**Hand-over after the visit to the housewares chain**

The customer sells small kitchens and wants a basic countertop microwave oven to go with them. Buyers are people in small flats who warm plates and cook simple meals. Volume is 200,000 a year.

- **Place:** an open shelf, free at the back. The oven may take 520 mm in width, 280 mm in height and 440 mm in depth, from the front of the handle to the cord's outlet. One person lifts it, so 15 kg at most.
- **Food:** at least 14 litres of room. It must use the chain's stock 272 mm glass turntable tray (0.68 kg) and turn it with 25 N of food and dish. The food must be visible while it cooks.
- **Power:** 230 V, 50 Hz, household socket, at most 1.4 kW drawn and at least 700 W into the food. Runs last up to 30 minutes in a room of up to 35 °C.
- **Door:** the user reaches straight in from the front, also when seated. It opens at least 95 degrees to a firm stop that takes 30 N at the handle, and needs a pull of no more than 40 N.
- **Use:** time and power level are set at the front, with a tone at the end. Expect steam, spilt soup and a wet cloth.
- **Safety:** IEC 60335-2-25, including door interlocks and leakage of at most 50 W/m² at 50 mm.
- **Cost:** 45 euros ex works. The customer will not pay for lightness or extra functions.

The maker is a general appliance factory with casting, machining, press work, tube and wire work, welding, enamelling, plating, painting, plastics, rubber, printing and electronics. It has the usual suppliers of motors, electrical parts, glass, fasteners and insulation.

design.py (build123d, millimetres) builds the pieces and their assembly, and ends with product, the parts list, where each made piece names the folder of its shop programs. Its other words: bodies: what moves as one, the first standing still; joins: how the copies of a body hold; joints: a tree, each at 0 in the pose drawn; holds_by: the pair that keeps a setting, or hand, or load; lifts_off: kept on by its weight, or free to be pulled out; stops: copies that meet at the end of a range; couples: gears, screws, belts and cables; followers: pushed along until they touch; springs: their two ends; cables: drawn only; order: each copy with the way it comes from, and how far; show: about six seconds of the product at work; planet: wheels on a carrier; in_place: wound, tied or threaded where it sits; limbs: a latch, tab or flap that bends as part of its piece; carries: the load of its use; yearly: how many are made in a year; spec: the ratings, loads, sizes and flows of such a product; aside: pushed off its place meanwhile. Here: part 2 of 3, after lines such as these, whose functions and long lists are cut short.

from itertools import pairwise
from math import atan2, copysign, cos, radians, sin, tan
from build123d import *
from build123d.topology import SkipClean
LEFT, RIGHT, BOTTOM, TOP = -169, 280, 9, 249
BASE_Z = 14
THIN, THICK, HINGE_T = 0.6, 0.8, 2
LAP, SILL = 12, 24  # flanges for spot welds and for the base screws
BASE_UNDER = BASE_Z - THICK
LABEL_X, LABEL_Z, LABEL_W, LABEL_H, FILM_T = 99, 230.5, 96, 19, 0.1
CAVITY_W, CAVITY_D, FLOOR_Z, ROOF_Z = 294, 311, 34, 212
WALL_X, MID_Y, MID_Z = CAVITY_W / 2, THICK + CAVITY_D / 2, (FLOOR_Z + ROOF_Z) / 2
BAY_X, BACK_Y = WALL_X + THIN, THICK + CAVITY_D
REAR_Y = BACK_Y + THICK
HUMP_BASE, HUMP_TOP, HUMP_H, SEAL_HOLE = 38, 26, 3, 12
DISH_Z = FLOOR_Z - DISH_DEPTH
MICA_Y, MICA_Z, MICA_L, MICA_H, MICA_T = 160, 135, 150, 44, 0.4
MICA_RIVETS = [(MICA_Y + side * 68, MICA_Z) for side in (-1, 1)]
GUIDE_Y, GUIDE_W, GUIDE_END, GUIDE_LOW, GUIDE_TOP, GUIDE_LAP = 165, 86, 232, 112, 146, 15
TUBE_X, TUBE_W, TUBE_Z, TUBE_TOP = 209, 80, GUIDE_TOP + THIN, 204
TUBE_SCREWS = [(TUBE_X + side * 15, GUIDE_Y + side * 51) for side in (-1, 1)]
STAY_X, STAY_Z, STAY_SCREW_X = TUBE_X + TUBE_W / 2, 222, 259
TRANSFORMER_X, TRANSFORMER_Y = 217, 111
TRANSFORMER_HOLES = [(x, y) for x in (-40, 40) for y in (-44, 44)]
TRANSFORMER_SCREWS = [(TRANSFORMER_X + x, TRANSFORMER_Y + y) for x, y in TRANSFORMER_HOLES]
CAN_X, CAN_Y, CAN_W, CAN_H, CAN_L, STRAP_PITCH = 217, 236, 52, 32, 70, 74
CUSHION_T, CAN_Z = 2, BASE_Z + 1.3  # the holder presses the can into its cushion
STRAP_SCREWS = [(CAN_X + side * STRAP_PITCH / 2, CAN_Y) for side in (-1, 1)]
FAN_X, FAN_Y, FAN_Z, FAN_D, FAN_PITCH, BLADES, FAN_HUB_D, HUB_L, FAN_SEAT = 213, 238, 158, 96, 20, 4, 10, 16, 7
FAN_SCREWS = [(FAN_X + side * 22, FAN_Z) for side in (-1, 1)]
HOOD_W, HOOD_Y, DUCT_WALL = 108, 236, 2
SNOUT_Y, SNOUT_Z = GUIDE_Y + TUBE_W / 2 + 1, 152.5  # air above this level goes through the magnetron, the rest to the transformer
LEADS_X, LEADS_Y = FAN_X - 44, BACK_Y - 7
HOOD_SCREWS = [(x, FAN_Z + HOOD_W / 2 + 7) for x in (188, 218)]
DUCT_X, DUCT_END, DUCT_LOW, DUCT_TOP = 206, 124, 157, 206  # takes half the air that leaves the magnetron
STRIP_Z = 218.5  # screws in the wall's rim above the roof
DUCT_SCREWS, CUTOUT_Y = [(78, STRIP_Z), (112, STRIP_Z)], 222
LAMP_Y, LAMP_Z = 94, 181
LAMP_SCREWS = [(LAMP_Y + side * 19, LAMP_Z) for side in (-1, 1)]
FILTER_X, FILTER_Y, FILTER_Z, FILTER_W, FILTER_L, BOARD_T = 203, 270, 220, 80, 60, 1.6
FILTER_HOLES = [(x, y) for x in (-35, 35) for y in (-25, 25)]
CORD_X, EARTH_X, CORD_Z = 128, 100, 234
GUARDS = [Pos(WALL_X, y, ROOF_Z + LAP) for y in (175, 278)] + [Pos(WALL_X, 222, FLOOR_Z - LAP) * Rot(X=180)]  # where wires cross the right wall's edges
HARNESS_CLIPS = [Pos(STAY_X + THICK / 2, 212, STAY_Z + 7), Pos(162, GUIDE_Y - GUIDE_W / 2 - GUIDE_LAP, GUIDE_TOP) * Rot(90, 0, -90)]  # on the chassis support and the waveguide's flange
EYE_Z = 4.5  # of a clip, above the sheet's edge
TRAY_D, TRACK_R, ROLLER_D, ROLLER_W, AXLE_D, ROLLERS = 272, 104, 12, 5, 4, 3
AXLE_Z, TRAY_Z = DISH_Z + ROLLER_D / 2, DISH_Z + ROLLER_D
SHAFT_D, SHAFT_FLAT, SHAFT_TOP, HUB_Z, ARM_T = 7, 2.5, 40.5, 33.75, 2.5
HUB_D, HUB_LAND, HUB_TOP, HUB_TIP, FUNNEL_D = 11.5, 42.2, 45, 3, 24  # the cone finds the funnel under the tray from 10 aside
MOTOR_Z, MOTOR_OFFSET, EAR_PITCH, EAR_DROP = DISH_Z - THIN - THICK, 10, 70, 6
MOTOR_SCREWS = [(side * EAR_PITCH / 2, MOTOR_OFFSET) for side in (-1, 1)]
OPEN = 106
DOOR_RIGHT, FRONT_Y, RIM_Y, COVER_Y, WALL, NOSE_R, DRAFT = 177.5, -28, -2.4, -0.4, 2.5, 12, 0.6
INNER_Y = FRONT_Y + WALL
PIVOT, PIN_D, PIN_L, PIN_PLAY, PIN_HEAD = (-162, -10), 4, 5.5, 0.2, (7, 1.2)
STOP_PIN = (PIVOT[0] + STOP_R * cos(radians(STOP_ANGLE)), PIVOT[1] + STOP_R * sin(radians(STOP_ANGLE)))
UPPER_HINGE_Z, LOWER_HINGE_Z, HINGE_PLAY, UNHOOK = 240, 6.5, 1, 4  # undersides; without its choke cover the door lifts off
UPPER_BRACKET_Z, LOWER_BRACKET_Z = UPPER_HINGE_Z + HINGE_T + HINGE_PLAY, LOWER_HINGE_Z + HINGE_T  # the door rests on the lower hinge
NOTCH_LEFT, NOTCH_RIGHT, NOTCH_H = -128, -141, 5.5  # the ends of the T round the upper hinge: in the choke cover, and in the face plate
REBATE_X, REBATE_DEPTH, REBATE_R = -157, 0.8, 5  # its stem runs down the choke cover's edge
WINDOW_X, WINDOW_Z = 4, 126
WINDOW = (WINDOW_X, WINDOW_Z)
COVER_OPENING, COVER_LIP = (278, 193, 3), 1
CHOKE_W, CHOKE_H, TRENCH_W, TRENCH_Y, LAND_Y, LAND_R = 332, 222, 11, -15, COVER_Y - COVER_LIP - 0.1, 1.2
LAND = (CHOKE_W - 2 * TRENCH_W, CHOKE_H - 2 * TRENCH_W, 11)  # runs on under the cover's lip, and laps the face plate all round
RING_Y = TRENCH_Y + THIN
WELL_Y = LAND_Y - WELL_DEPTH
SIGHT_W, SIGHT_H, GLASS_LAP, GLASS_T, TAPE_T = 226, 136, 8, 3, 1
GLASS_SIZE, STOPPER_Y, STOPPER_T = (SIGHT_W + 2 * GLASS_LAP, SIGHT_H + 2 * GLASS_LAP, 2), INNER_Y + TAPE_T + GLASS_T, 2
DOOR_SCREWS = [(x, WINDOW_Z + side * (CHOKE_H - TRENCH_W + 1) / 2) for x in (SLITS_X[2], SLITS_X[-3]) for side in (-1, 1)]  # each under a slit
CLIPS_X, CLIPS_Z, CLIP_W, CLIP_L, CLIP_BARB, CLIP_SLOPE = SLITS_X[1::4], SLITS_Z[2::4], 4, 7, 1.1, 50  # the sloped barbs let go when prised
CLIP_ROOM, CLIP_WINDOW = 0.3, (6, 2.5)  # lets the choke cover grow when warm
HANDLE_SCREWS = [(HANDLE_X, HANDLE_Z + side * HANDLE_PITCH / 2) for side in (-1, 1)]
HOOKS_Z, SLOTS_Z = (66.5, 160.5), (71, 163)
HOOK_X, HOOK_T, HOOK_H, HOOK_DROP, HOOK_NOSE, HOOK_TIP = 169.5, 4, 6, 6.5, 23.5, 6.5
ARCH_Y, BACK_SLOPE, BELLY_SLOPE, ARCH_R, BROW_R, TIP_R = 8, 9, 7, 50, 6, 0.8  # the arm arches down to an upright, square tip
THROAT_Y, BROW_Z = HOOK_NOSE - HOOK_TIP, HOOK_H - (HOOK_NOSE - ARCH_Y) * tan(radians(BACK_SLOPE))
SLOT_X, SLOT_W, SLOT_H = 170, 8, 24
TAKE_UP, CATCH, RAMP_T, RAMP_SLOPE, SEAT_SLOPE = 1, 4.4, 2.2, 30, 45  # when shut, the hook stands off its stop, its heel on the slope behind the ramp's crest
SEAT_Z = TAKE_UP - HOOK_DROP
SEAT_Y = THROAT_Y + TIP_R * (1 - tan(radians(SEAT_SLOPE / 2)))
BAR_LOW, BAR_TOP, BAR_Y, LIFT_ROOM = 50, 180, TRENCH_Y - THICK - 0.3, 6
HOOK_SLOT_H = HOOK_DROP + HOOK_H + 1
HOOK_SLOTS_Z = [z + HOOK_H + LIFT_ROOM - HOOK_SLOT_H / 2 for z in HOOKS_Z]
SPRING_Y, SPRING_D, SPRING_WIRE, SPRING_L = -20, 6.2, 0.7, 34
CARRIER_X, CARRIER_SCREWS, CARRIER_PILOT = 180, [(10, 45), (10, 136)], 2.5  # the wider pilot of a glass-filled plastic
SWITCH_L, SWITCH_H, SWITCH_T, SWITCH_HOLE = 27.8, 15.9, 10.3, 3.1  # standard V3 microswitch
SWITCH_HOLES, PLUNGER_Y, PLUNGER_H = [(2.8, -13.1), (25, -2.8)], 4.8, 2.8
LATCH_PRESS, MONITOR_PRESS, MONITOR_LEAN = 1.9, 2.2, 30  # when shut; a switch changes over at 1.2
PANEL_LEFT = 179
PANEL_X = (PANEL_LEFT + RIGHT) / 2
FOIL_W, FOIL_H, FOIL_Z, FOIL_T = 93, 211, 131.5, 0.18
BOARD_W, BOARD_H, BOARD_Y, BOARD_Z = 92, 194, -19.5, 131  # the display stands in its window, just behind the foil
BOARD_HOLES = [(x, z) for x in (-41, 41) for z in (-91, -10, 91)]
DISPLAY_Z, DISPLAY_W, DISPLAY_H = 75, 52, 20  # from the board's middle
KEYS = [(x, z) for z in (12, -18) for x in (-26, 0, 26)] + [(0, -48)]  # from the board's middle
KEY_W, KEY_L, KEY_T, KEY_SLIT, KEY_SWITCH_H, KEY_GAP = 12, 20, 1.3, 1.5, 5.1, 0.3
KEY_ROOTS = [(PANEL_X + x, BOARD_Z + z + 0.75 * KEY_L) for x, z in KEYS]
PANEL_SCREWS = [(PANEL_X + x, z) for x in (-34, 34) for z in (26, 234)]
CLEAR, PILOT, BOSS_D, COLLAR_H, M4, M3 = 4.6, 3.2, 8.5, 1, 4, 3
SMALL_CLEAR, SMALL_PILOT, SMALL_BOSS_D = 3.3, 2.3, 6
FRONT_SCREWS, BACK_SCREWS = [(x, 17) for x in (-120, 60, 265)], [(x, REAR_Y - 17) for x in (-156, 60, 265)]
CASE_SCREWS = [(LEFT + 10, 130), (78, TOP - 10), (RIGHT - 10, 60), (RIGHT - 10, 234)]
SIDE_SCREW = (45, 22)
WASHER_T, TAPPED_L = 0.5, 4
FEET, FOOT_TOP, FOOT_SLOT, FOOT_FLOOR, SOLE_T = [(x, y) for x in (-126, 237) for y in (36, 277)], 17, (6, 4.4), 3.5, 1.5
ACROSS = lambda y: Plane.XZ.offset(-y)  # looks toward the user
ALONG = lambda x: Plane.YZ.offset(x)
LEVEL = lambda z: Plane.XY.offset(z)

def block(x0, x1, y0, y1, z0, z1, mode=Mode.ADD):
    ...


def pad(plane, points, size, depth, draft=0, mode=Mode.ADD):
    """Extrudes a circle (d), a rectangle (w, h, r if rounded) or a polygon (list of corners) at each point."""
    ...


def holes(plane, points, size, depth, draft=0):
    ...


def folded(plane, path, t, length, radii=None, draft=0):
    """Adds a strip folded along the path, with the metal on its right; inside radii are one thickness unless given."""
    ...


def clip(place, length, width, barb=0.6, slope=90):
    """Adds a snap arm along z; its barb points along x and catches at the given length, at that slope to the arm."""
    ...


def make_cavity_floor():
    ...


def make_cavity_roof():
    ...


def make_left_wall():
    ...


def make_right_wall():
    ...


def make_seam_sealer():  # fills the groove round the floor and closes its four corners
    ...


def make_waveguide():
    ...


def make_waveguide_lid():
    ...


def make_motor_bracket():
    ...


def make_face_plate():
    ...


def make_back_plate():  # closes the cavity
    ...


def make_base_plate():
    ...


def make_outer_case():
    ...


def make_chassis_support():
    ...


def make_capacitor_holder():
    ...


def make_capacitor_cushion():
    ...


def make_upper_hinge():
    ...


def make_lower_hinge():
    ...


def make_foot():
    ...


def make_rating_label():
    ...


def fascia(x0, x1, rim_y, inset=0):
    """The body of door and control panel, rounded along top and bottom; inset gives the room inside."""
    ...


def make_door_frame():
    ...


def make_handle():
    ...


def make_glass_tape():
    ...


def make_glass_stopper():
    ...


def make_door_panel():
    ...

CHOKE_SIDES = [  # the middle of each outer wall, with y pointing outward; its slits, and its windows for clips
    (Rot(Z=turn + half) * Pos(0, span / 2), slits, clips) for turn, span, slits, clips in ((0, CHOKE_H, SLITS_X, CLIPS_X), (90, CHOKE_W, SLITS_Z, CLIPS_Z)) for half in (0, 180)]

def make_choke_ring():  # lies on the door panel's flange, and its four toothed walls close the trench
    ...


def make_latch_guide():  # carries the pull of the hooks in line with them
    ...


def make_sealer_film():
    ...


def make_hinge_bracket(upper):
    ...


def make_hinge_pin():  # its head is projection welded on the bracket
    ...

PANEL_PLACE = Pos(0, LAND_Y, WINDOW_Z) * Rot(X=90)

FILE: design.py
def make_choke_cover():
    thick, block_z = COVER_Y - RIM_Y, UPPER_HINGE_Z - 0.5
    with BuildPart() as cover:
        block(LEFT + 1.5, DOOR_RIGHT, RIM_Y, COVER_Y, BOTTOM, TOP)
        chamfer(cover.edges().filter_by(Axis.Z).group_by(Axis.Y)[-1].sort_by(Axis.X)[0], 3.5, 1.4, reference=cover.faces().sort_by(Axis.Y)[-1])
        holes(ACROSS(COVER_Y), [WINDOW], COVER_OPENING, thick)
        holes(ACROSS(COVER_Y), [(HOOK_X, z) for z in HOOK_SLOTS_Z], (HOOK_T + 1, HOOK_SLOT_H), thick)
        block(LEFT, NOTCH_LEFT, RIM_Y, COVER_Y, block_z, block_z + NOTCH_H, Mode.SUBTRACT)
        with BuildSketch(ACROSS(COVER_Y)):
            with Locations((REBATE_X + REBATE_R, block_z)):
                Rectangle(2 * LAP, block_z, align=Align.MAX)
            with Locations((REBATE_X, block_z)):
                RectangleRounded(2 * LAP, TOP, REBATE_R, align=(Align.MIN, Align.MAX), mode=Mode.SUBTRACT)
        extrude(amount=REBATE_DEPTH, mode=Mode.SUBTRACT)
        # room for the land, a notch for the stop pin, a lug under the upper hinge that keeps the door on, and clips that catch in the choke ring
        holes(ACROSS(COVER_Y - COVER_LIP), [(0, WINDOW_Z)], (LAND[0] + 1, LAND[1] + 1, LAND[2] + 0.5), thick)
        holes(ACROSS(COVER_Y), [(STOP_PIN[0], BOTTOM)], (12, 7, 1), thick)
        pad(ACROSS(RIM_Y), [(PIVOT[0] + 1.5, block_z - WALL / 2)], (10, WALL), RIM_Y - PIVOT[1] - PIN_D / 2 - 0.4, DRAFT)
        for place, _, clips in CHOKE_SIDES:
            for x in clips:
                clip(PANEL_PLACE * place * Pos(x, -THIN - CLIP_ROOM, LAND_Y - RIM_Y) * Rot(Z=90), CLIP_L, CLIP_W, CLIP_BARB, CLIP_SLOPE)
    return cover.part


def make_latch_head():
    left, front = HOOK_X - HOOK_T / 2, INNER_Y + 0.3
    corners = [(BAR_Y, 0, 0), (ARCH_Y, 0, ARCH_R), (THROAT_Y, (ARCH_Y - THROAT_Y) * tan(radians(BELLY_SLOPE)), 1), (THROAT_Y, -HOOK_DROP, TIP_R),
               (HOOK_NOSE, -HOOK_DROP, TIP_R), (HOOK_NOSE, BROW_Z, BROW_R), (ARCH_Y, HOOK_H, ARCH_R), (BAR_Y, HOOK_H, 0)]
    with BuildPart() as head:
        with BuildSketch(ALONG(left)) as outline:
            with Locations((front, BAR_LOW)):
                Rectangle(BAR_Y - front, BAR_TOP - BAR_LOW, align=Align.MIN)
            with Locations((SPRING_Y, BAR_TOP + 10)):
                Rectangle(2.2, 20)  # guides the spring
            with Locations(*[(0, z) for z in HOOKS_Z]):
                Polygon(*[corner[:2] for corner in corners], align=None)
            for y, dz, radius in corners[1:-1]:
                fillet([outline.vertices().sort_by_distance((y, z + dz, 0))[0] for z in HOOKS_Z], radius)
        extrude(amount=HOOK_T, taper=DRAFT)
    return head.part


# Latch switch and stop switch lie under the tips. The monitor switch leans on the lower hook's brow, so that on opening it changes last
BROW = Pos(HOOK_X, HOOK_NOSE - BROW_R, HOOKS_Z[0] + TAKE_UP + BROW_Z - BROW_R * tan(radians(45 - BACK_SLOPE / 2)))
SWITCH_PLACES = [Pos(HOOK_X, HOOK_NOSE - 1.5 - PLUNGER_Y, z + SEAT_Z + LATCH_PRESS - PLUNGER_H) for z in HOOKS_Z]
SWITCH_PLACES += [BROW * Rot(X=90 + MONITOR_LEAN) * Pos(0, 0.3 - PLUNGER_Y, MONITOR_PRESS - PLUNGER_H - BROW_R)]
CARRIER_FACE = CARRIER_X - WALL
CLIP_PLACES = [place * Plane((CARRIER_FACE - HOOK_X, SWITCH_L / 2, -SWITCH_H - 0.05), (0, 0, 1), (-1, 0, 0)).location for place in SWITCH_PLACES]
SWITCH_CLIP_L = CARRIER_FACE - HOOK_X + SWITCH_T / 2 + 0.05


def make_latch_carrier():  # of a plastic that doesn't swell, so that its ramps keep the pitch of the hooks
    on_slope = lambda rise: (SEAT_Y - rise / tan(radians(SEAT_SLOPE)), SEAT_Z + rise)
    crest, front = on_slope(CATCH), 1.5
    ramp = [on_slope(-0.6), crest, (front, crest[1] - (crest[0] - front) * tan(radians(RAMP_SLOPE)))]
    with BuildPart() as carrier:
        pad(ALONG(CARRIER_X), [(26, 102)], (50, 132, 3), -WALL)
        split(bisect_by=Plane((CARRIER_X, 2, 0), z_dir=(-1, 1, 0)))  # a chamfer that clears the bend of the face plate's flange
        for z in HOOKS_Z:  # each hook climbs a ramp, and the slope behind it draws the door shut
            folded(Plane((CARRIER_FACE, 0, z), (0, -1, 0), (-1, 0, 0)), [(-y, dz) for y, dz in ramp], RAMP_T, CARRIER_FACE - SLOT_X + SLOT_W / 2 + 1, [0.5], DRAFT)
        pad(ALONG(CARRIER_FACE), CARRIER_SCREWS, SMALL_BOSS_D + 0.2, -7, DRAFT)
        holes(ALONG(CARRIER_X), CARRIER_SCREWS, CARRIER_PILOT, -10)
        for place, arm in zip(SWITCH_PLACES, CLIP_PLACES):
            posts = [((place * Pos(0, y, z)).position.Y, (place * Pos(0, y, z)).position.Z) for y, z in SWITCH_HOLES]
            pad(ALONG(CARRIER_FACE), posts, 4.4, HOOK_X + SWITCH_T / 2 - CARRIER_FACE)
            pad(ALONG(HOOK_X + SWITCH_T / 2), posts, SWITCH_HOLE - 0.2, -6, DRAFT)
            holes(Plane(arm), [(0.85, 0)], (2, 5), -WALL)
            clip(arm, SWITCH_CLIP_L, 5)
    return carrier.part


def make_panel_frame():
    on_board = lambda points: [(PANEL_X + x, BOARD_Z + z) for x, z in points]
    with BuildPart() as frame:
        add(fascia(PANEL_LEFT, RIGHT, 0))
        add(fascia(PANEL_LEFT, RIGHT, 0, WALL), mode=Mode.SUBTRACT)
        # under the foil: the display's window, a thin tongue with a pin for each key, and bosses
        holes(ACROSS(INNER_Y), on_board([(0, DISPLAY_Z)]), (DISPLAY_W, DISPLAY_H, 1), WALL)
        holes(ACROSS(INNER_Y), [(x, z - (KEY_L + KEY_SLIT) / 2) for x, z in KEY_ROOTS], (KEY_W + 2 * KEY_SLIT, KEY_L + KEY_SLIT), WALL)
        pad(ACROSS(FRONT_Y), [(x, z - KEY_L / 2) for x, z in KEY_ROOTS], (KEY_W, KEY_L), -KEY_T)
        pad(ACROSS(FRONT_Y + KEY_T), on_board(KEYS), 2.4, FRONT_Y + KEY_T - BOARD_Y + KEY_SWITCH_H + KEY_GAP, DRAFT)
        pad(ACROSS(INNER_Y), on_board(BOARD_HOLES), SMALL_BOSS_D + 0.2, INNER_Y - BOARD_Y, DRAFT)
        holes(ACROSS(BOARD_Y), on_board(BOARD_HOLES), SMALL_PILOT, BOARD_Y - INNER_Y, DRAFT)
        pad(ACROSS(INNER_Y - 0.5), PANEL_SCREWS, BOSS_D, INNER_Y - 0.5, DRAFT)
        holes(ACROSS(0), PANEL_SCREWS, PILOT + 0.2, -INNER_Y, DRAFT)
    return frame.part


def make_keypad_foil():  # tinted, so that the display shows only when it is lit; its adhesive is printed on, and left off round keys and display
    with BuildPart() as foil:
        pad(Plane.XY, [(0, 0)], (FOIL_W, FOIL_H, 4), FOIL_T)
    return foil.part


def make_control_board():
    with BuildPart() as board:
        pad(Plane.XY, [(0, 0)], (BOARD_W, BOARD_H), BOARD_T)
        holes(Plane.XY, BOARD_HOLES, 3.2, BOARD_T)
    return board.part


def make_filter_board():
    with BuildPart() as board:
        pad(Plane.XY, [(0, 0)], (FILTER_W, FILTER_L), BOARD_T)
        holes(Plane.XY, FILTER_HOLES, 3.2, BOARD_T)
    return board.part


# ---------------------------------------------------------------- cooling
def air_duct_body(inset):
    with BuildPart() as body:
        for x, y0, y1, z0, z1 in ((DUCT_X, 64, DUCT_END + 10, DUCT_LOW, DUCT_TOP), (BAY_X + 13, 13, 76, 141, 186)):
            pad(ALONG(BAY_X), [((y0 + y1) / 2, (z0 + z1) / 2)], (y1 - y0 - 2 * inset, z1 - z0 - 2 * inset, 5 - inset), x - inset - BAY_X, DRAFT)
    return body.part

DUCT_MOUTH = Plane((BAY_X, DUCT_END, 0), z_dir=(-sin(radians(DRAFT)), -1, 0))  # open toward the magnetron


def make_air_duct():
    with BuildPart() as end_wall:  # closes the mouth beside the magnetron
        pad(ALONG(BAY_X), [(DUCT_END, (DUCT_LOW + DUCT_TOP) / 2)], (2 * DUCT_WALL, DUCT_TOP - DUCT_LOW), TUBE_X - TUBE_W / 2 - BAY_X - 0.4, DRAFT)
        split(bisect_by=DUCT_MOUTH, keep=Keep.BOTTOM)
    with BuildPart() as duct:
        add(air_duct_body(0))
        pad(ALONG(BAY_X), [(y, (DUCT_TOP + z + 4) / 2) for y, z in DUCT_SCREWS], (12, STRIP_Z + 8 - DUCT_TOP, 2), DUCT_WALL)
        add(air_duct_body(DUCT_WALL), mode=Mode.SUBTRACT)
        split(bisect_by=DUCT_MOUTH)
        add(end_wall.part)
        pad(ALONG(DUCT_X - DUCT_WALL), LAMP_SCREWS, SMALL_BOSS_D + 0.2, -6.5, DRAFT)
        holes(ALONG(DUCT_X), LAMP_SCREWS, SMALL_PILOT, -9)
        holes(ALONG(DUCT_X), [(LAMP_Y, LAMP_Z)], 23, -DUCT_WALL)
        holes(ALONG(BAY_X), DUCT_SCREWS, CLEAR, DUCT_WALL)
    return duct.part


FILTER_SCREWS = [(FILTER_X + x, FILTER_Y + y) for x, y in FILTER_HOLES]


def fan_duct_body(inset):
    with BuildPart() as body:
        pad(ACROSS(BACK_Y), [(FAN_X, FAN_Z)], (HOOD_W - 2 * inset, HOOD_W - 2 * inset, 4 - inset), BACK_Y - HOOD_Y - inset, DRAFT)
    return body.part


def fan_ring(inset):
    """The ring round the blade; its upper part runs on as a snout up to the magnetron's fins."""
    lean, ring_y = tan(radians(DRAFT)), HOOD_Y - 10
    with BuildPart() as ring:
        pad(ACROSS(HOOD_Y + DUCT_WALL), [(FAN_X, FAN_Z)], FAN_D + 8 - 2 * inset, HOOD_Y + DUCT_WALL - SNOUT_Y - inset, DRAFT)
        holes(ALONG(FAN_X - HOOD_W), [(0, 0)], [(ring_y - LAP * 2, SNOUT_Z + inset + LAP * 2 * lean), (ring_y - LAP * 2, 0), (ring_y, 0), (ring_y, SNOUT_Z + inset)], 2 * HOOD_W)
    return ring.part


LEADS_NOTCH = (LEADS_X - 5, LEADS_X + 5, LEADS_Y - 5, BACK_Y, FAN_Z - HOOD_W / 2 - 1, FAN_Z - HOOD_W / 2 + DUCT_WALL + 1)


def make_fan_duct():
    top = FAN_Z + HOOD_W / 2
    with BuildPart() as duct:
        add(fan_ring(0))
        add(fan_duct_body(0))
        pad(ACROSS(BACK_Y), [(x, (z + top - 1) / 2) for x, z in HOOD_SCREWS], (2, 8), 9, DRAFT)
        pad(ACROSS(BACK_Y), HOOD_SCREWS, BOSS_D, 9, DRAFT)
        holes(ACROSS(BACK_Y), HOOD_SCREWS, PILOT, 9)
        pad(LEVEL(top - 1.5), FILTER_SCREWS, SMALL_BOSS_D + 0.2, FILTER_Z - top + 1.5, DRAFT)
        holes(LEVEL(FILTER_Z), FILTER_SCREWS, SMALL_PILOT, top - FILTER_Z - 0.5)
        add(fan_duct_body(DUCT_WALL), mode=Mode.SUBTRACT)
        add(fan_ring(DUCT_WALL), mode=Mode.SUBTRACT)
        holes(ACROSS(SNOUT_Y), [(TUBE_X + 1.5, SNOUT_Z + 22.5)], (TUBE_W - 6, 39, 10), -DUCT_WALL)
        block(*LEADS_NOTCH, Mode.SUBTRACT)
    return duct.part


def make_fan_blade():
    with BuildPart() as blade:
        pad(Plane.XY.rotated((FAN_PITCH, 0, 0)).offset(-0.8), [(FAN_D / 2, 0)], (FAN_D, FAN_D), 1.6)
        with BuildSketch(LEVEL(-FAN_D / 4)) as plan:
            Polygon((0, 0), (FAN_D, -0.55 * FAN_D), (FAN_D, 0.55 * FAN_D), align=None)
            Circle(FAN_D / 2, mode=Mode.INTERSECT)
            fillet(plan.vertices().group_by(Axis.X)[-1], 10)
        extrude(amount=FAN_D / 2, mode=Mode.INTERSECT)
    with BuildPart() as fan:
        for way in (-1, 1):
            pad(Plane.XY, [(0, 0)], FAN_HUB_D, way * HUB_L / 2, DRAFT)
        with PolarLocations(0, BLADES):
            add(blade.part)
        holes(LEVEL(-HUB_L / 2), [(0, 0)], 5.2, HUB_L - FAN_SEAT, DRAFT)
        add(Pos(Z=HUB_L / 2 - FAN_SEAT) * flatted(3.95, 1.5, FAN_SEAT), mode=Mode.SUBTRACT)
        holes(LEVEL(HUB_L / 2), [(0, 0)], (1, 12), -3, DRAFT)  # a ring draws this slit shut
    return fan.part


def flatted(d, flat, length, draft=0):
    """A shaft's end with one flat, that far from its axis."""
    with BuildPart() as end:
        pad(Plane.XY, [(0, 0)], d, length, draft)
        split(bisect_by=Plane((flat, 0, 0), z_dir=(cos(radians(draft)), 0, sin(radians(draft)))), keep=Keep.BOTTOM)
    return end.part


# ---------------------------------------------------------------- turntable
def turned(profile):
    """Adds a body of revolution about z from (radius, z) corners."""
    with BuildSketch(Plane.XZ) as section:
        Polygon(*profile, align=None)
    revolve(section.sketch, Axis.Z)


def make_shaft_seal():
    bore, neck, rim = SHAFT_D / 2 - 0.2, SEAL_HOLE / 2 + 0.2, 9  # squeezed between shaft and floor
    with BuildPart() as seal:
        turned([(bore, -THIN - 1.2), (neck + 0.6, -THIN - 1.2), (neck + 1.2, -THIN), (neck, -THIN), (neck, 0), (rim, 0), (rim, 0.8), (neck, 1), (bore, 1)])
    return seal.part


def make_roller_stay():
    """Three arms on the motor's shaft; z = 0 is the height of the axles."""
    reach, end = TRACK_R - ROLLER_W / 2 - 0.3, ROLLER_W + 0.6
    with BuildPart() as axle:
        turned([(0, -2.5), (AXLE_D / 2 + 0.7, -2.5), (AXLE_D / 2 + 0.7, 0), (AXLE_D / 2, 0), (AXLE_D / 2, end), (AXLE_D / 2 + 0.5, end), (AXLE_D / 2 - 0.3, end + 1.8), (0, end + 1.8)])
        block(-AXLE_D, AXLE_D, -0.6, 0.6, 0.3, end + 2, Mode.SUBTRACT)  # the slit lets the roller snap on
        holes(LEVEL(end), [(side * AXLE_D * 0.65, 0) for side in (-1, 1)], (AXLE_D / 2, 2 * AXLE_D), 2)  # flats where the slit doesn't give
    with BuildPart() as stay:
        pad(LEVEL(-ARM_T / 2), [(0, 0)], 18, ARM_T)
        turned([(0, 0), (HUB_D / 2 + 0.1, 0), (HUB_D / 2, HUB_LAND - AXLE_Z), (HUB_TIP / 2, HUB_TOP - AXLE_Z), (0, HUB_TOP - AXLE_Z)])
        for place in PolarLocations(0, ROLLERS):
            pad(Plane(place).offset(-ARM_T / 2), [(0, 0)], [(0, -7), (reach - 1, -3.5), (reach - 1, 3.5), (0, 7)], ARM_T)
            add(place * Pos(reach, 0) * Rot(Y=90) * axle.part)
        add(Pos(Z=HUB_Z - AXLE_Z) * flatted(SHAFT_D + 0.3, SHAFT_FLAT + 0.15, SHAFT_TOP - HUB_Z, DRAFT), mode=Mode.SUBTRACT)
    return stay.part


def make_roller():
    with BuildPart() as roller:
        Cylinder(ROLLER_D / 2, ROLLER_W)
        fillet(roller.edges().filter_by(GeomType.CIRCLE), 0.5)
        Hole(AXLE_D / 2 + 0.15)
    return roller.part


# ---------------------------------------------------------------- bought parts
def tabs(points, along, width=6.3):
    """Adds push-on tabs, 9 long, centred on the points."""
    with Locations(*points):
        Box(*{"x": (9, width, 0.8), "y": (width, 9, 0.8), "z": (width, 0.8, 9)}[along])


def make_tapping_screw(d, length):
    head, high = 0.95 * d, 0.83 * d
    with BuildPart() as screw:
        turned([(0, -length), (0.1 * d, -length), (d / 2, 0.8 * d - length), (d / 2, 0), (head, 0), (head, 0.58 * high), (0.65 * head, high), (0, high)])
        for size in ((d, 0.22 * d), (0.22 * d, d)):
            holes(LEVEL(high), [(0, 0)], size, -high / 2)
    return screw.part


def make_machine_screw(d, length, head, high):
    with BuildPart() as screw:
        turned([(0, -length), (0.39 * d, -length), (d / 2, d / 8 - length), (d / 2, 0), (head / 2, 0), (head / 2, 0.45 * high), (0.3 * head, high), (0, high)])
    return screw.part


def make_ring(outside, bore, high):
    with BuildPart() as ring:
        pad(Plane.XY, [(0, 0)], outside, high)
        Hole(bore / 2)
    return ring.part


def make_sole():
    with BuildPart() as sole:
        turned([(0, 0), (6, 0), (5, -SOLE_T), (0, -SOLE_T)])
    return sole.part


def make_edge_guard():
    with BuildPart() as guard:
        pad(ACROSS(20), [(0, -1.2)], (3.4, 4.8, 1), 40)
        block(-0.5, 0.5, -20, 20, -4, 0, Mode.SUBTRACT)  # the jaws spring apart over two sheets
    return guard.part


def make_harness_clip():
    with BuildPart() as holder:
        pad(ACROSS(4), [(0, -2)], (3.4, 8, 1), 8)
        pad(ACROSS(4), [(0, EYE_Z)], 8.5, 8)
        holes(ACROSS(4), [(0, EYE_Z)], 6.5, 8)
        block(-0.35, 0.35, -4, 4, -6, 0, Mode.SUBTRACT)  # the jaws spring apart over the sheet
        block(-0.5, 0.5, -4, 4, EYE_Z, 2 * EYE_Z, Mode.SUBTRACT)  # the wires are pressed in through this slit
    return holder.part


def make_lock_nut():
    with BuildPart() as nut:
        with BuildSketch():
            RegularPolygon(3.5, 6, major_radius=False)
        extrude(amount=3.2)
        pad(Plane.XY, [(0, 0)], 6.6, 5)
        Hole(2)
    return nut.part


RING_T, RING_BARREL, RECTIFIER_TAB = 0.8, (10, 0, 1.75), (38, 0, 17)


def make_ring_terminal():
    with BuildPart() as terminal:
        pad(Plane.XY, [(0, 0)], 8.5, RING_T)
        block(0, 8, -2, 2, 0, RING_T)
        block(7, 14, -2, 2, 0, 3.5)
        holes(Plane.XY, [(0, 0)], 4.3, RING_T)
    return terminal.part


def make_rectifier():
    with BuildPart() as rectifier:
        add(make_ring_terminal())
        block(10, 13, -0.6, 0.6, 3, 14)
        block(10, 34, -3.7, 3.7, 13, 20.5)
        tabs([RECTIFIER_TAB], "x", 2)
    return rectifier.part


def make_push_rivet():
    grip = MICA_T + THIN
    with BuildPart() as rivet:
        turned([(0, -5), (1, -5), (1.9, -grip - 0.5), (1.9, -grip), (1.5, -grip), (1.5, 0), (3, 0), (2.5, 0.8), (0, 1)])
    return rivet.part


def make_waveguide_cover():
    with BuildPart() as mica:
        pad(ALONG(WALL_X), [(MICA_Y, MICA_Z)], (MICA_L, MICA_H, 2), -MICA_T)
        holes(ALONG(WALL_X), MICA_RIVETS, 4, -MICA_T)
    return mica.part


def make_door_glass():
    with BuildPart() as glass:
        pad(Plane.XY, [(0, 0)], GLASS_SIZE, GLASS_T)
    return glass.part


def make_tray():
    rim, seat, land, tip = TRAY_D / 2, HUB_D / 2 + 0.3, HUB_LAND - TRAY_Z + 0.4, HUB_TOP - TRAY_Z + 0.4
    socket = [(0, tip), (HUB_TIP / 2, tip), (seat, land), (seat, 0.4), (FUNNEL_D / 2, -3.2), (FUNNEL_D / 2 + 1.5, -3.2), (FUNNEL_D / 2 + 6, 3)]
    with BuildPart() as tray:
        turned([*socket, (TRACK_R - 8, 3), (TRACK_R - 5, 0), (TRACK_R + 6, 0), (TRACK_R + 9, 3), (rim - 10, 3), (rim, 11), (rim - 1, 14), (rim - 3, 14), (rim - 12, 7), (0, 7)])
    return tray.part


TURN_TABS = [(side * 5, MOTOR_OFFSET + 30, -9) for side in (-1, 1)]


def make_turntable_motor():
    with BuildPart() as motor:
        pad(Plane.XY, [(0, MOTOR_OFFSET)], 49, -16)
        pad(LEVEL(-EAR_DROP), [(0, MOTOR_OFFSET)], (EAR_PITCH + 10, 10, 4), -THICK)
        block(-10, 10, MOTOR_OFFSET + 20, MOTOR_OFFSET + 26, -14, -4)
        tabs(TURN_TABS, "y", 4.8)
        holes(LEVEL(-EAR_DROP), MOTOR_SCREWS, SMALL_CLEAR, -THICK)
        holes(Plane.XY, [(0, 0)], SHAFT_D + 0.1, -10)
    return motor.part


def make_turntable_shaft():
    with BuildPart() as shaft:
        pad(LEVEL(-10), [(0, 0)], SHAFT_D, 10 + HUB_Z - MOTOR_Z)
        add(Pos(Z=HUB_Z - MOTOR_Z) * flatted(SHAFT_D, SHAFT_FLAT, SHAFT_TOP - HUB_Z))
    return shaft.part


FAN_TABS, FAN_LEGS = [(-21, -36, z) for z in (40, 28)], [(x - FAN_X, 0) for x, _ in FAN_SCREWS]


def make_fan_motor():
    """z = 0 is the back plate."""
    with BuildPart() as motor:
        pad(LEVEL(28), [(0, -10)], (60, 64, 4), 14)
        pad(LEVEL(16), [(0, 0)], 26, 38)
        block(-17, 17, -48, -24, 20, 50)
        pad(Plane.XY, FAN_LEGS, 9, 28)
        holes(Plane.XY, FAN_LEGS, M4, 14)
        holes(LEVEL(18), [(0, 0)], 4.1, 36)
        tabs(FAN_TABS, "x", 4.8)
    return motor.part


def make_fan_shaft():
    hub = BACK_Y - FAN_Y + HUB_L / 2 - FAN_SEAT
    with BuildPart() as shaft:
        pad(LEVEL(18), [(0, 0)], 4, hub - 18)
        add(Pos(Z=hub) * flatted(4, 1.5, FAN_SEAT))
    return shaft.part


TUBE_TABS, YOKE_SPOT = [(x, 34, 76) for x in (-18, -4)], (-15, 30)
YOKE_TABS = [(TUBE_W / 2 + 6.5, YOKE_SPOT[0] + side * 5, YOKE_SPOT[1] - 10) for side in (-1, 1)]


def make_magnetron():
    half, high = TUBE_W / 2, TUBE_TOP - TUBE_Z
    ears = [(x - TUBE_X, y - GUIDE_Y) for x, y in TUBE_SCREWS]
    with BuildPart() as tube:
        block(-half, half, -half, half, 0, high)
        holes(ACROSS(half), [(0, 12 + 5.6 * k) for k in range(7)], (TUBE_W - 4, 4.8), TUBE_W)  # between the fins
        pad(Plane.XY, [(0, 0)], 42, high)
        pad(Plane.XY, [(0, 0)], (44, 114, 4), 1.5)
        pad(Plane.XY, [(0, 0)], 14, -28)  # antenna
        pad(LEVEL(high), [(0, -10)], (60, 60, 5), 36)
        block(-25, 3, 18, 30, 68, 84)
        tabs(TUBE_TABS, "y")
        pad(ALONG(half), [YOKE_SPOT], 16, 10)  # thermal cut-out
        tabs(YOKE_TABS, "z")
        block(half - 2, half, -8, 8, high, STAY_Z - TUBE_Z + 7)
        pad(ALONG(half), [(0, STAY_Z - TUBE_Z)], 6, -TAPPED_L)
        holes(ALONG(half), [(0, STAY_Z - TUBE_Z)], M4, -TAPPED_L)
        holes(Plane.XY, ears, CLEAR, 1.5)
    return tube.part


PRIMARY_TABS, HIGH_TABS = [(side * 12, -52, 26) for side in (-1, 1)], [(x, 52, 58) for x in (-16, 0, 16)]  # filament, filament, 2 kV


def make_transformer():
    with BuildPart() as transformer:
        pad(Plane.XY, [(0, 0)], (96, 104, 4), 2)
        block(-48, 48, -30, 30, 2, 80)
        for z in (16, 46):
            pad(LEVEL(z), [(0, 0)], (62, 96, 12), 22)
        tabs(PRIMARY_TABS + HIGH_TABS, "y")
        pad(Plane.XY, TRANSFORMER_HOLES, 6, TAPPED_L)
        holes(Plane.XY, TRANSFORMER_HOLES, M4, TAPPED_L)
    return transformer.part


CAN_TABS = [(side * 11, -CAN_L / 2 - 12, CAN_H / 2) for side in (-1, 1)]


def make_capacitor():
    with BuildPart() as can:
        with BuildSketch(ACROSS(CAN_L / 2)):
            with Locations((0, CAN_H / 2)):
                SlotOverall(CAN_W, CAN_H)
        extrude(amount=CAN_L)
        pad(ACROSS(-CAN_L / 2), [(x, z) for x, _, z in CAN_TABS], 16, 8)
        tabs(CAN_TABS, "y")
    return can.part


LAMP_TABS = [(18, side * 6, 0) for side in (-1, 1)]


def make_lamp():
    ears = [(y - LAMP_Y, 0) for y, _ in LAMP_SCREWS]
    with BuildPart() as lamp:
        pad(Plane.YZ, [(0, 0)], 20, -48)
        fillet(lamp.edges().sort_by(Axis.X)[0], 9)
        pad(Plane.YZ, [(0, 0)], (48, 26, 8), 2)
        pad(Plane.YZ, [(0, 0)], 24, 14)
        holes(Plane.YZ, ears, SMALL_CLEAR, 2)
        tabs(LAMP_TABS, "x", 4.8)
    return lamp.part


CUTOUT_TABS, CUTOUT_SCREW_Z = [(-20, side * 12, 9) for side in (-1, 1)], STRIP_Z - ROOF_Z - THIN


def make_cutout():
    """x = 0 is the roof's flange, z = 0 the roof."""
    with BuildPart() as cutout:
        pad(Plane.XY, [(-20, 0)], 16, 10)
        block(-16, 0, -5, 5, 2.2, 3)
        block(-2, 0, -5, 5, 2.2, CUTOUT_SCREW_Z + 5)
        pad(Plane.YZ, [(0, CUTOUT_SCREW_Z)], 6, -TAPPED_L)
        holes(Plane.YZ, [(0, CUTOUT_SCREW_Z)], M4, -TAPPED_L)
        tabs(CUTOUT_TABS, "y")
    return cutout.part


SWITCH_TABS = [(0, SWITCH_L + 4, z) for z in (-13, -8, -3)]  # common, normally open, normally closed


def make_door_switch():
    with BuildPart() as switch:
        pad(ALONG(-SWITCH_T / 2), [(SWITCH_L / 2, -SWITCH_H / 2)], (SWITCH_L, SWITCH_H, 2), SWITCH_T)
        holes(ALONG(-SWITCH_T / 2), SWITCH_HOLES, SWITCH_HOLE, SWITCH_T)
        holes(Plane.XY, [(0, PLUNGER_Y)], (4.2, 3.2), -3 - PLUNGER_H)
        tabs(SWITCH_TABS, "y", 4.8)
    return switch.part


def make_switch_plunger():
    with BuildPart() as plunger:
        pad(LEVEL(-3), [(0, PLUNGER_Y)], (4, 3), 3 + PLUNGER_H)
        fillet(plunger.edges().filter_by(Axis.X).group_by(Axis.Z)[-1], 1.2)
    return plunger.part


def make_latch_spring():
    return make_ring(SPRING_D, SPRING_D - 2 * SPRING_WIRE, SPRING_L)


def make_cord_stopper():
    """z = 0 is the back plate's inner face."""
    with BuildPart() as stopper:
        pad(Plane.XY, [(0, 0)], (15.2, 13.2, 2.6), 5, 12)
        pad(Plane.XY, [(0, 0)], (14, 12, 2), -THICK)
        pad(LEVEL(-THICK), [(0, 0)], (18, 16, 4), -4)
        pad(LEVEL(-THICK - 4), [(0, 0)], 12, -14, 5)
        Hole(3.5)
    return stopper.part


def make_plug():  # CEE 7/7
    with BuildPart() as plug:
        pad(Plane.XY, [(0, 0)], 36, 18)
        pad(Plane.XY, [(0, 0)], 30, -28, 18)
        pad(LEVEL(18), [(-9.5, 0), (9.5, 0)], 4.8, 19)
    return plug.part


# ---------------------------------------------------------------- assembly
SWING = Pos(PIVOT) * Rot(Z=-OPEN) * Pos(-Vector(PIVOT))  # from the shut door to the open one
DOWN, FRONT, REAR, RIGHTWARD, LEFTWARD = Rot(X=180), Rot(X=90), Rot(X=-90), Rot(Y=90), Rot(Y=-90)  # where a piece's +z points
AT = {
    "turntable motor": Pos(0, MID_Y, MOTOR_Z), "fan motor": Pos(FAN_X, BACK_Y, FAN_Z) * FRONT, "magnetron": Pos(TUBE_X, GUIDE_Y, TUBE_Z),
    "transformer": Pos(TRANSFORMER_X, TRANSFORMER_Y, BASE_Z), "capacitor": Pos(CAN_X, CAN_Y, CAN_Z), "lamp": Pos(DUCT_X, LAMP_Y, LAMP_Z),
    "cut-out": Pos(WALL_X - THIN, CUTOUT_Y, ROOF_Z + THIN), "rectifier": Pos(*STRAP_SCREWS[1], BASE_Z + THICK) * Rot(Z=-90),
    "fan": Pos(FAN_X, FAN_Y, FAN_Z) * FRONT,
    "control": Pos(PANEL_X, BOARD_Y + BOARD_T, BOARD_Z) * FRONT, "filter": Pos(FILTER_X, FILTER_Y, FILTER_Z),
    "lug": Pos(STAY_X + THICK, GUIDE_Y, STAY_Z) * RIGHTWARD * Rot(Z=90), "earth": Pos(EARTH_X, BACK_Y, CORD_Z) * FRONT, "stopper": Pos(CORD_X, BACK_Y, CORD_Z) * FRONT, "plug": Pos(170, 420, 18) * RIGHTWARD,
}
ROLLER_PLACES = [Pos(0, MID_Y, AXLE_Z) * Rot(Z=90 + k * 360 / ROLLERS) * Pos(TRACK_R, 0) * RIGHTWARD for k in range(ROLLERS)]

if __name__ == "__main__":
    screw, long_screw, small_screw, short_screw = (make_tapping_screw(*size) for size in ((4.2, 9.5), (4.2, 19), (2.9, 9.5), (2.9, 6.5)))
    machine_screw, motor_screw = make_machine_screw(M4, 10, 8, 3.1), make_machine_screw(M3, 6, 5.6, 2.4)
    washer, nut, ring, sole, guard = make_ring(9, 4.3, WASHER_T), make_lock_nut(), make_ring_terminal(), make_sole(), make_edge_guard()
    pin, foot, roller, rivet, switch, plunger = make_hinge_pin(), make_foot(), make_roller(), make_push_rivet(), make_door_switch(), make_switch_plunger()
    assembly = Compound(children=[
        Location() * make_face_plate(),  # Face plate-1
        Location() * make_back_plate(),  # Back plate-1
        Pos(0, MID_Y, FLOOR_Z) * DOWN * make_cavity_floor(),  # Cavity floor-1
        Pos(0, MID_Y, FLOOR_Z) * DOWN * make_seam_sealer(),  # Seam sealer-1
        Pos(0, MID_Y, ROOF_Z) * make_cavity_roof(),  # Cavity roof-1
        Plane((-WALL_X, MID_Y, MID_Z), (0, 1, 0), (-1, 0, 0)).location * make_left_wall(),  # Left wall-1
        Location() * make_right_wall(),  # Right wall-1
        Location() * make_waveguide(),  # Waveguide-1

        Location() * make_waveguide_lid(),  # Waveguide lid-1
        AT["turntable motor"] * make_motor_bracket(),  # Motor bracket-1
        Location() * make_upper_hinge(),  # Upper hinge-1

        Location() * make_lower_hinge(),  # Lower hinge-1
        Location() * make_base_plate(),  # Base plate-1
        Location() * make_outer_case(),  # Outer case-1
        Location() * make_chassis_support(),  # Chassis support-1
        *[Pos(p) * foot for p in FEET],  # Foot
        *[Pos(*p, SOLE_T) * sole for p in FEET],  # Rubber sole
        *[place * guard for place in GUARDS],  # Edge guard
        *[place * make_harness_clip() for place in HARNESS_CLIPS],  # Harness clip
        Pos(LABEL_X, 0, LABEL_Z) * FRONT * make_rating_label(),  # Rating label-1
        Location() * make_waveguide_cover(),  # Waveguide cover-1
        *[Pos(WALL_X - MICA_T, y, z) * LEFTWARD * rivet for y, z in MICA_RIVETS],  # Push rivet
        SWING * make_door_frame(),  # Door frame-1
        SWING * make_handle(),  # Handle-1
        SWING * Pos(WINDOW_X, INNER_Y, WINDOW_Z) * REAR * make_glass_tape(),  # Glass tape-1
        SWING * Pos(WINDOW_X, INNER_Y + TAPE_T, WINDOW_Z) * REAR * make_door_glass(),  # Door glass-1
        SWING * make_glass_stopper(),  # Glass stopper-1
        SWING * PANEL_PLACE * make_door_panel(),  # Door panel-1
        SWING * Pos(0, RING_Y, WINDOW_Z) * REAR * make_choke_ring(),  # Choke ring-1
        SWING * make_latch_guide(),  # Latch guide-1
        SWING * Pos(WINDOW_X, WELL_Y, WINDOW_Z) * REAR * make_sealer_film(),  # Sealer film-1
        SWING * make_hinge_bracket(True),  # Upper bracket-1
        SWING * make_hinge_bracket(False),  # Lower bracket-1
        SWING * make_choke_cover(),  # Choke cover-1
        SWING * make_latch_head(),  # Latch head-1
        SWING * Pos(HOOK_X, SPRING_Y, BAR_TOP) * make_latch_spring(),  # Latch spring-1
        *[SWING * Pos(*p, z + HINGE_T) * pin for p, z in ((PIVOT, UPPER_BRACKET_Z), (PIVOT, LOWER_BRACKET_Z), (STOP_PIN, LOWER_BRACKET_Z))],  # Hinge pin
        *[SWING * Pos(x, RING_Y + THIN, z) * REAR * small_screw for x, z in DOOR_SCREWS],  # Door screw
        *[SWING * Pos(x, STOPPER_Y + STOPPER_T, z) * REAR * long_screw for x, z in HANDLE_SCREWS],  # Handle screw
        Location() * make_latch_carrier(),  # Latch carrier-1
        *[place * switch for place in SWITCH_PLACES],  # Door switch
        *[place * plunger for place in SWITCH_PLACES],  # Switch plunger
        *[Pos(CARRIER_X + THICK, y, z) * RIGHTWARD * small_screw for y, z in CARRIER_SCREWS],  # Carrier screw
        Location() * make_panel_frame(),  # Panel frame-1
        Pos(PANEL_X, FRONT_Y, FOIL_Z) * FRONT * make_keypad_foil(),  # Keypad foil-1
        AT["control"] * make_control_board(),  # Control board-1
        *[AT["control"] * Pos(p) * DOWN * short_screw for p in BOARD_HOLES],  # Board screw
        *[Pos(x, THICK, z) * REAR * screw for x, z in PANEL_SCREWS],  # Panel screw
        AT["turntable motor"] * make_turntable_motor(),  # Turntable motor-1
        AT["turntable motor"] * Rot(Z=90) * make_turntable_shaft(),  # Turntable shaft-1
        *[AT["turntable motor"] * Pos(x, y, -EAR_DROP - THICK) * DOWN * motor_screw for x, y in MOTOR_SCREWS],  # Motor screw
        Pos(0, MID_Y, DISH_Z + HUMP_H) * make_shaft_seal(),  # Shaft seal-1
        Pos(0, MID_Y, AXLE_Z) * Rot(Z=90) * make_roller_stay(),  # Roller stay-1
        *[place * roller for place in ROLLER_PLACES],  # Roller
        Pos(0, MID_Y, TRAY_Z) * make_tray(),  # Tray-1
        AT["magnetron"] * make_magnetron(),  # Magnetron-1
        *[Pos(x, y, TUBE_Z + 1.5) * machine_screw for x, y in TUBE_SCREWS],  # Magnetron screw
        *[Pos(x, y, GUIDE_TOP - THIN) * DOWN * nut for x, y in TUBE_SCREWS],  # Magnetron nut
        AT["transformer"] * make_transformer(),  # Transformer-1
        *[Pos(*p, BASE_UNDER) * DOWN * washer for p in TRANSFORMER_SCREWS],  # Spring washer
        *[Pos(*p, BASE_UNDER - WASHER_T) * DOWN * machine_screw for p in TRANSFORMER_SCREWS],  # Transformer screw
        AT["capacitor"] * make_capacitor(),  # Capacitor-1
        Pos(CAN_X, CAN_Y, BASE_Z) * make_capacitor_cushion(),  # Capacitor cushion-1
        Pos(CAN_X, CAN_Y, BASE_Z) * make_capacitor_holder(),  # Capacitor holder-1
        AT["rectifier"] * make_rectifier(),  # Rectifier-1
        *[Pos(*p, BASE_UNDER) * DOWN * machine_screw for p in STRAP_SCREWS],  # Holder screw
        *[Pos(*p, BASE_Z + THICK + rings * RING_T) * nut for rings, p in enumerate(STRAP_SCREWS)],  # Holder nut
        AT["fan motor"] * make_fan_motor(),  # Fan motor-1
        AT["fan motor"] * make_fan_shaft(),  # Fan shaft-1
        AT["fan"] * make_fan_blade(),  # Fan blade-1
        AT["fan"] * Pos(Z=HUB_L / 2 - 2.5) * make_ring(FAN_HUB_D + 1.2, FAN_HUB_D - 0.2, 2.5),  # Hub ring-1
        Location() * make_fan_duct(),  # Fan duct-1
        *[Pos(x, REAR_Y, z) * REAR * washer for x, z in FAN_SCREWS],  # Spring washer
        *[Pos(x, REAR_Y + WASHER_T, z) * REAR * machine_screw for x, z in FAN_SCREWS],  # Fan motor screw
        *[Pos(x, REAR_Y, z) * REAR * screw for x, z in HOOD_SCREWS],  # Fan duct screw
        AT["filter"] * make_filter_board(),  # Filter board-1
        *[AT["filter"] * Pos(*p, BOARD_T) * small_screw for p in FILTER_HOLES],  # Filter screw
        Location() * make_air_duct(),  # Air duct-1
        *[Pos(BAY_X + DUCT_WALL, y, z) * RIGHTWARD * screw for y, z in DUCT_SCREWS],  # Duct screw
        AT["lamp"] * make_lamp(),  # Lamp-1
        *[Pos(DUCT_X + 2, y, z) * RIGHTWARD * small_screw for y, z in LAMP_SCREWS],  # Lamp screw
        AT["cut-out"] * make_cutout(),  # Thermal cut-out-1
        Pos(BAY_X, CUTOUT_Y, STRIP_Z) * RIGHTWARD * machine_screw,  # Cut-out screw-1
        Pos(STAY_SCREW_X, 0, STAY_Z) * FRONT * machine_screw,  # Support screw-1
        Pos(STAY_SCREW_X, REAR_Y, STAY_Z) * REAR * machine_screw,  # Support screw-2
        AT["lug"] * Pos(Z=RING_T) * washer,  # Spring washer-7
        AT["lug"] * Pos(Z=RING_T + WASHER_T) * machine_screw,  # Lug screw-1
        *[Pos(x, y, BASE_UNDER) * DOWN * machine_screw for x, y in FRONT_SCREWS + BACK_SCREWS],  # Base screw
        *[Pos(x, REAR_Y + THIN, z) * REAR * machine_screw for x, z in CASE_SCREWS],  # Case screw
        *[Pos(x, *SIDE_SCREW) * way * machine_screw for x, way in ((LEFT, LEFTWARD), (RIGHT, RIGHTWARD))],  # Side screw
        AT["stopper"] * make_cord_stopper(),  # Cord stopper-1
        AT["plug"] * make_plug(),  # Mains plug-1
        *[AT[name] * ring for name in ("earth", "lug")],  # Earth terminal
        AT["earth"] * Pos(Z=-THICK) * DOWN * machine_screw,  # Earth screw-1
        AT["earth"] * Pos(Z=RING_T) * nut,  # Earth nut-1
    ])


# ---------------------------------------------------------------- product
def made(name, material, finish, **more):
    return {name: {"folder": name.lower().replace(" ", "_"), "material": material, "finish": finish, **more}}


def bought(name, what, finish, material, grams, tapped=(), **more):
    """tapped: the two ends of each M4 hole."""
    threads = [{"male": False, "d": M4, "pitch": 0.7, "from": a, "to": b} for a, b in tapped]
    return {name: {"bought": what, "finish": finish, "material": material, "grams": grams, "threads": threads, **more}}


def copies(name, count, first=1):
    return [f"{name}-{k}" for k in range(first, first + count)]


def put(what, way, travel):
    """One step of assembly; a bare name is that piece's first copy."""
    return {"put": what if isinstance(what, list) else [what if what[0] == "@" or what[-1].isdigit() else what + "-1"], "from": list(way), "travel": travel}


def group(name, *steps):
    return {"group": name, "steps": list(steps)}


def xyz(place, point=(0, 0, 0)):
    return [round(v, 3) for v in (place * Pos(point)).position]


def heading(place, way):
    return [round(v, 6) for v in (place * Pos(way)).position - place.position]


def ends(place, points, way, reach=4):
    """Where wires leave a part's terminals, and which way."""
    return [(Vector(xyz(place, Vector(p) + Vector(way) * reach)), Vector(heading(place, way))) for p in points]


def wire(d, finish, start, *run):
    """A wire from one terminal through some points to another."""
    *points, end = run
    path = [start[0], *map(Vector, points), end[0]]
    ways = [start[1], *[(b - a).normalized() for a, b in zip(path, path[2:])], -end[1]]
    return {"d": d, "finish": finish, "through": [["cabinet", list(p), list(way)] for p, way in zip(path, ways)]}


PAINTED = ["Face plate", "Back plate", "Cavity floor", "Cavity roof", "Left wall", "Right wall", "Waveguide", "Waveguide lid", "Motor bracket", "Upper hinge",
           "Outer case", "Door panel", "Choke ring", "Latch guide", "Upper bracket"]
SWITCH, TURN_MOTOR, FAN_MOTOR = "microswitch V3 changeover 250 V 16 A, 1 N", "synchronous gear motor 230 V 3 W 2.5 rpm", "shaded-pole fan motor 230 V 20 W"
PIECES = [
    *[made(name, "steel DC01", "#f2f2f2 paint") for name in PAINTED],
    *[made(name, "structural steel S355", "#f2f2f2 paint") for name in ("Lower hinge", "Lower bracket")], made("Hinge pin", "cold-heading steel C10C", "#f2f2f2 paint"),
    *[made(name, "galvanised steel DX51D", "zinc steel") for name in ("Base plate", "Chassis support", "Capacitor holder")],
    made("Door frame", "ABS", "#e6e6e6 plastic"), made("Panel frame", "ABS V0", "#f2f2f2 plastic"), made("Handle", "ABS", "#74778c plastic"),
    made("Choke cover", "PP", "#f0f0f0 plastic"), made("Foot", "ABS", "#f0f0f0 plastic"), made("Latch head", "acetal (POM)", "#484848 plastic"),
    made("Latch carrier", "PBT-GF30 V0", "black plastic"), made("Air duct", "PP V0", "white plastic"), made("Fan duct", "PP V0", "white plastic"), made("Fan blade", "PP", "white plastic"),
    made("Roller stay", "PP", "#e6e6e6 plastic"), made("Roller", "PPSU", "#e0dccf plastic"), made("Shaft seal", "silicone", "black rubber"),
    made("Rating label", "PET", "#e8e8e8 plastic"), made("Keypad foil", "PET", "#e8e8e8 translucent plastic"), made("Sealer film", "PET", "clear"),
    made("Glass stopper", "ABS", "black plastic"), made("Glass tape", "foam", "black foam"), made("Capacitor cushion", "foam", "black foam"),
    made("Latch spring", "spring steel", "blackened steel"),
    made("Control board", "FR4", "green plastic"), made("Filter board", "FR4", "green plastic"),
    bought("Door glass", "toughened glass 242 x 152 x 3", "clear", "glass", 275), bought("Tray", "glass turntable tray 272", "clear", "glass", 680),
    bought("Waveguide cover", "mica sheet 150 x 44 x 0.4", "#cfcfcf plastic", "mica", 6), bought("Push rivet", "PP push rivet 3 mm", "#cfcfcf plastic", "PP", 0.1),
    bought("Seam sealer", "seam sealing resin, cured with the paint", "#f2f2f2 paint", "resin", 3),
    bought("Door switch", SWITCH, "black plastic", "PBT-GF30 V0", 6), bought("Switch plunger", SWITCH, "black plastic", "PBT-GF30 V0", 0.1),
    bought("Turntable motor", TURN_MOTOR, "zinc steel", "steel", 85), bought("Turntable shaft", TURN_MOTOR, "white plastic", "PPS-GF40", 2),
    bought("Fan motor", FAN_MOTOR, "zinc steel", "steel", 430, [((x, y, 0), (x, y, 14)) for x, y in FAN_LEGS]), bought("Fan shaft", FAN_MOTOR, "steel", "steel", 6),
    bought("Magnetron", "magnetron 2450 MHz 4 kV, 800 W output, with RF gasket and thermal cut-out 125 C 250 V 16 A, not resetting", "zinc steel", "steel", 756, [((TUBE_W / 2, 0, STAY_Z - TUBE_Z), (TUBE_W / 2 - TAPPED_L, 0, STAY_Z - TUBE_Z))]),
    bought("Transformer", "high-voltage transformer 230 V to 2000 V and 3.3 V, with 150 C thermostat", "blackened steel", "steel", 3500,
           [((x, y, 0), (x, y, TAPPED_L)) for x, y in TRANSFORMER_HOLES]),
    bought("Capacitor", "high-voltage capacitor 0.91 uF 2100 V with 10 M bleeder", "aluminium", "aluminium", 140),
    bought("Rectifier", "high-voltage diode 12 kV 350 mA with ring terminal", "black plastic", "epoxy", 5),
    bought("Lamp", "oven lamp 240 V 25 W with holder", "clear", "glass", 20),
    bought("Thermal cut-out", "thermal cut-out 125 C 250 V 16 A, not resetting", "black plastic", "bakelite", 6, [((0, 0, CUTOUT_SCREW_Z), (-TAPPED_L, 0, CUTOUT_SCREW_Z))]),
    bought("Cord stopper", "strain relief grommet of the mains cord 3 x 1.0", "black rubber", "PVC", 4), bought("Mains plug", "mains plug CEE 7/7 250 V 16 A", "black plastic", "PVC", 45),
    bought("Earth terminal", "ring terminal M4", "tin", "brass", 1), bought("Hub ring", "spring clamp ring for a hub of 10", "blackened steel", "spring steel", 0.6),
    bought("Edge guard", "push-on edge clip for sheet of 1.1 to 1.5, 40 long", "black plastic", "PA6", 0.6, flexible=True),
    bought("Harness clip", "push-on cable clip for sheet of 0.8 to 1.2, with an eye of 6.5", "black plastic", "PA6", 0.4, flexible=True),
    {f"{name} nut": {"bought": "ISO10511 M4"} for name in ("Earth", "Holder", "Magnetron")}, {"Spring washer": {"bought": "DIN137 M4"}, "Rubber sole": {"bought": "FOOT 12x1.5"}},
    {f"{name} screw": {"bought": "ISO7045 M4x10"} for name in ("Transformer", "Holder", "Fan motor", "Cut-out", "Lug", "Earth", "Magnetron", "Support", "Base", "Case", "Side")},
    {f"{name} screw": {"bought": "TAPPING 4.2x9.5"} for name in ("Panel", "Fan duct", "Duct")},
    {f"{name} screw": {"bought": "TAPPING 2.9x9.5"} for name in ("Door", "Carrier", "Lamp", "Filter")},
    {"Motor screw": {"bought": "ISO7045 M3x6"}, "Board screw": {"bought": "TAPPING 2.9x6.5"}, "Handle screw": {"bought": "TAPPING 4.2x19"}},
]
CAVITY_WELDS = [("Cavity floor", "Left wall"), ("Cavity floor", "Right wall"), ("Cavity roof", "Left wall"), ("Cavity roof", "Right wall"), ("Motor bracket", "Cavity floor"),
                ("Waveguide", "Waveguide lid"), ("Waveguide", "Right wall"), ("Waveguide lid", "Right wall"), ("Upper hinge", "Face plate"), ("Lower hinge", "Face plate"),
                *[(panel, plate) for panel in ("Cavity floor", "Cavity roof", "Left wall", "Right wall") for plate in ("Face plate", "Back plate")]]
PINS, ON_DOOR_PANEL = copies("Hinge pin", 3), ["Upper bracket-1", "Lower bracket-1", "Latch guide-1", "Choke ring-1"]
UP, BELOW, AHEAD, BEHIND, FROM_RIGHT, FROM_LEFT = (0, 0, 1), (0, 0, -1), (0, -1, 0), (0, 1, 0), (1, 0, 0), (-1, 0, 0)
DOOR_IN, DOOR_OUT = heading(SWING, BEHIND), heading(SWING, AHEAD)
CENTRE, SWITCHES = [0, MID_Y, AXLE_Z], ["latch switch", "stop switch", "monitor switch"]

# Wiring
COM, NO, NC = range(3)
LATCH, STOP, MONITOR = (ends(place, SWITCH_TABS, BEHIND) for place in SWITCH_PLACES)
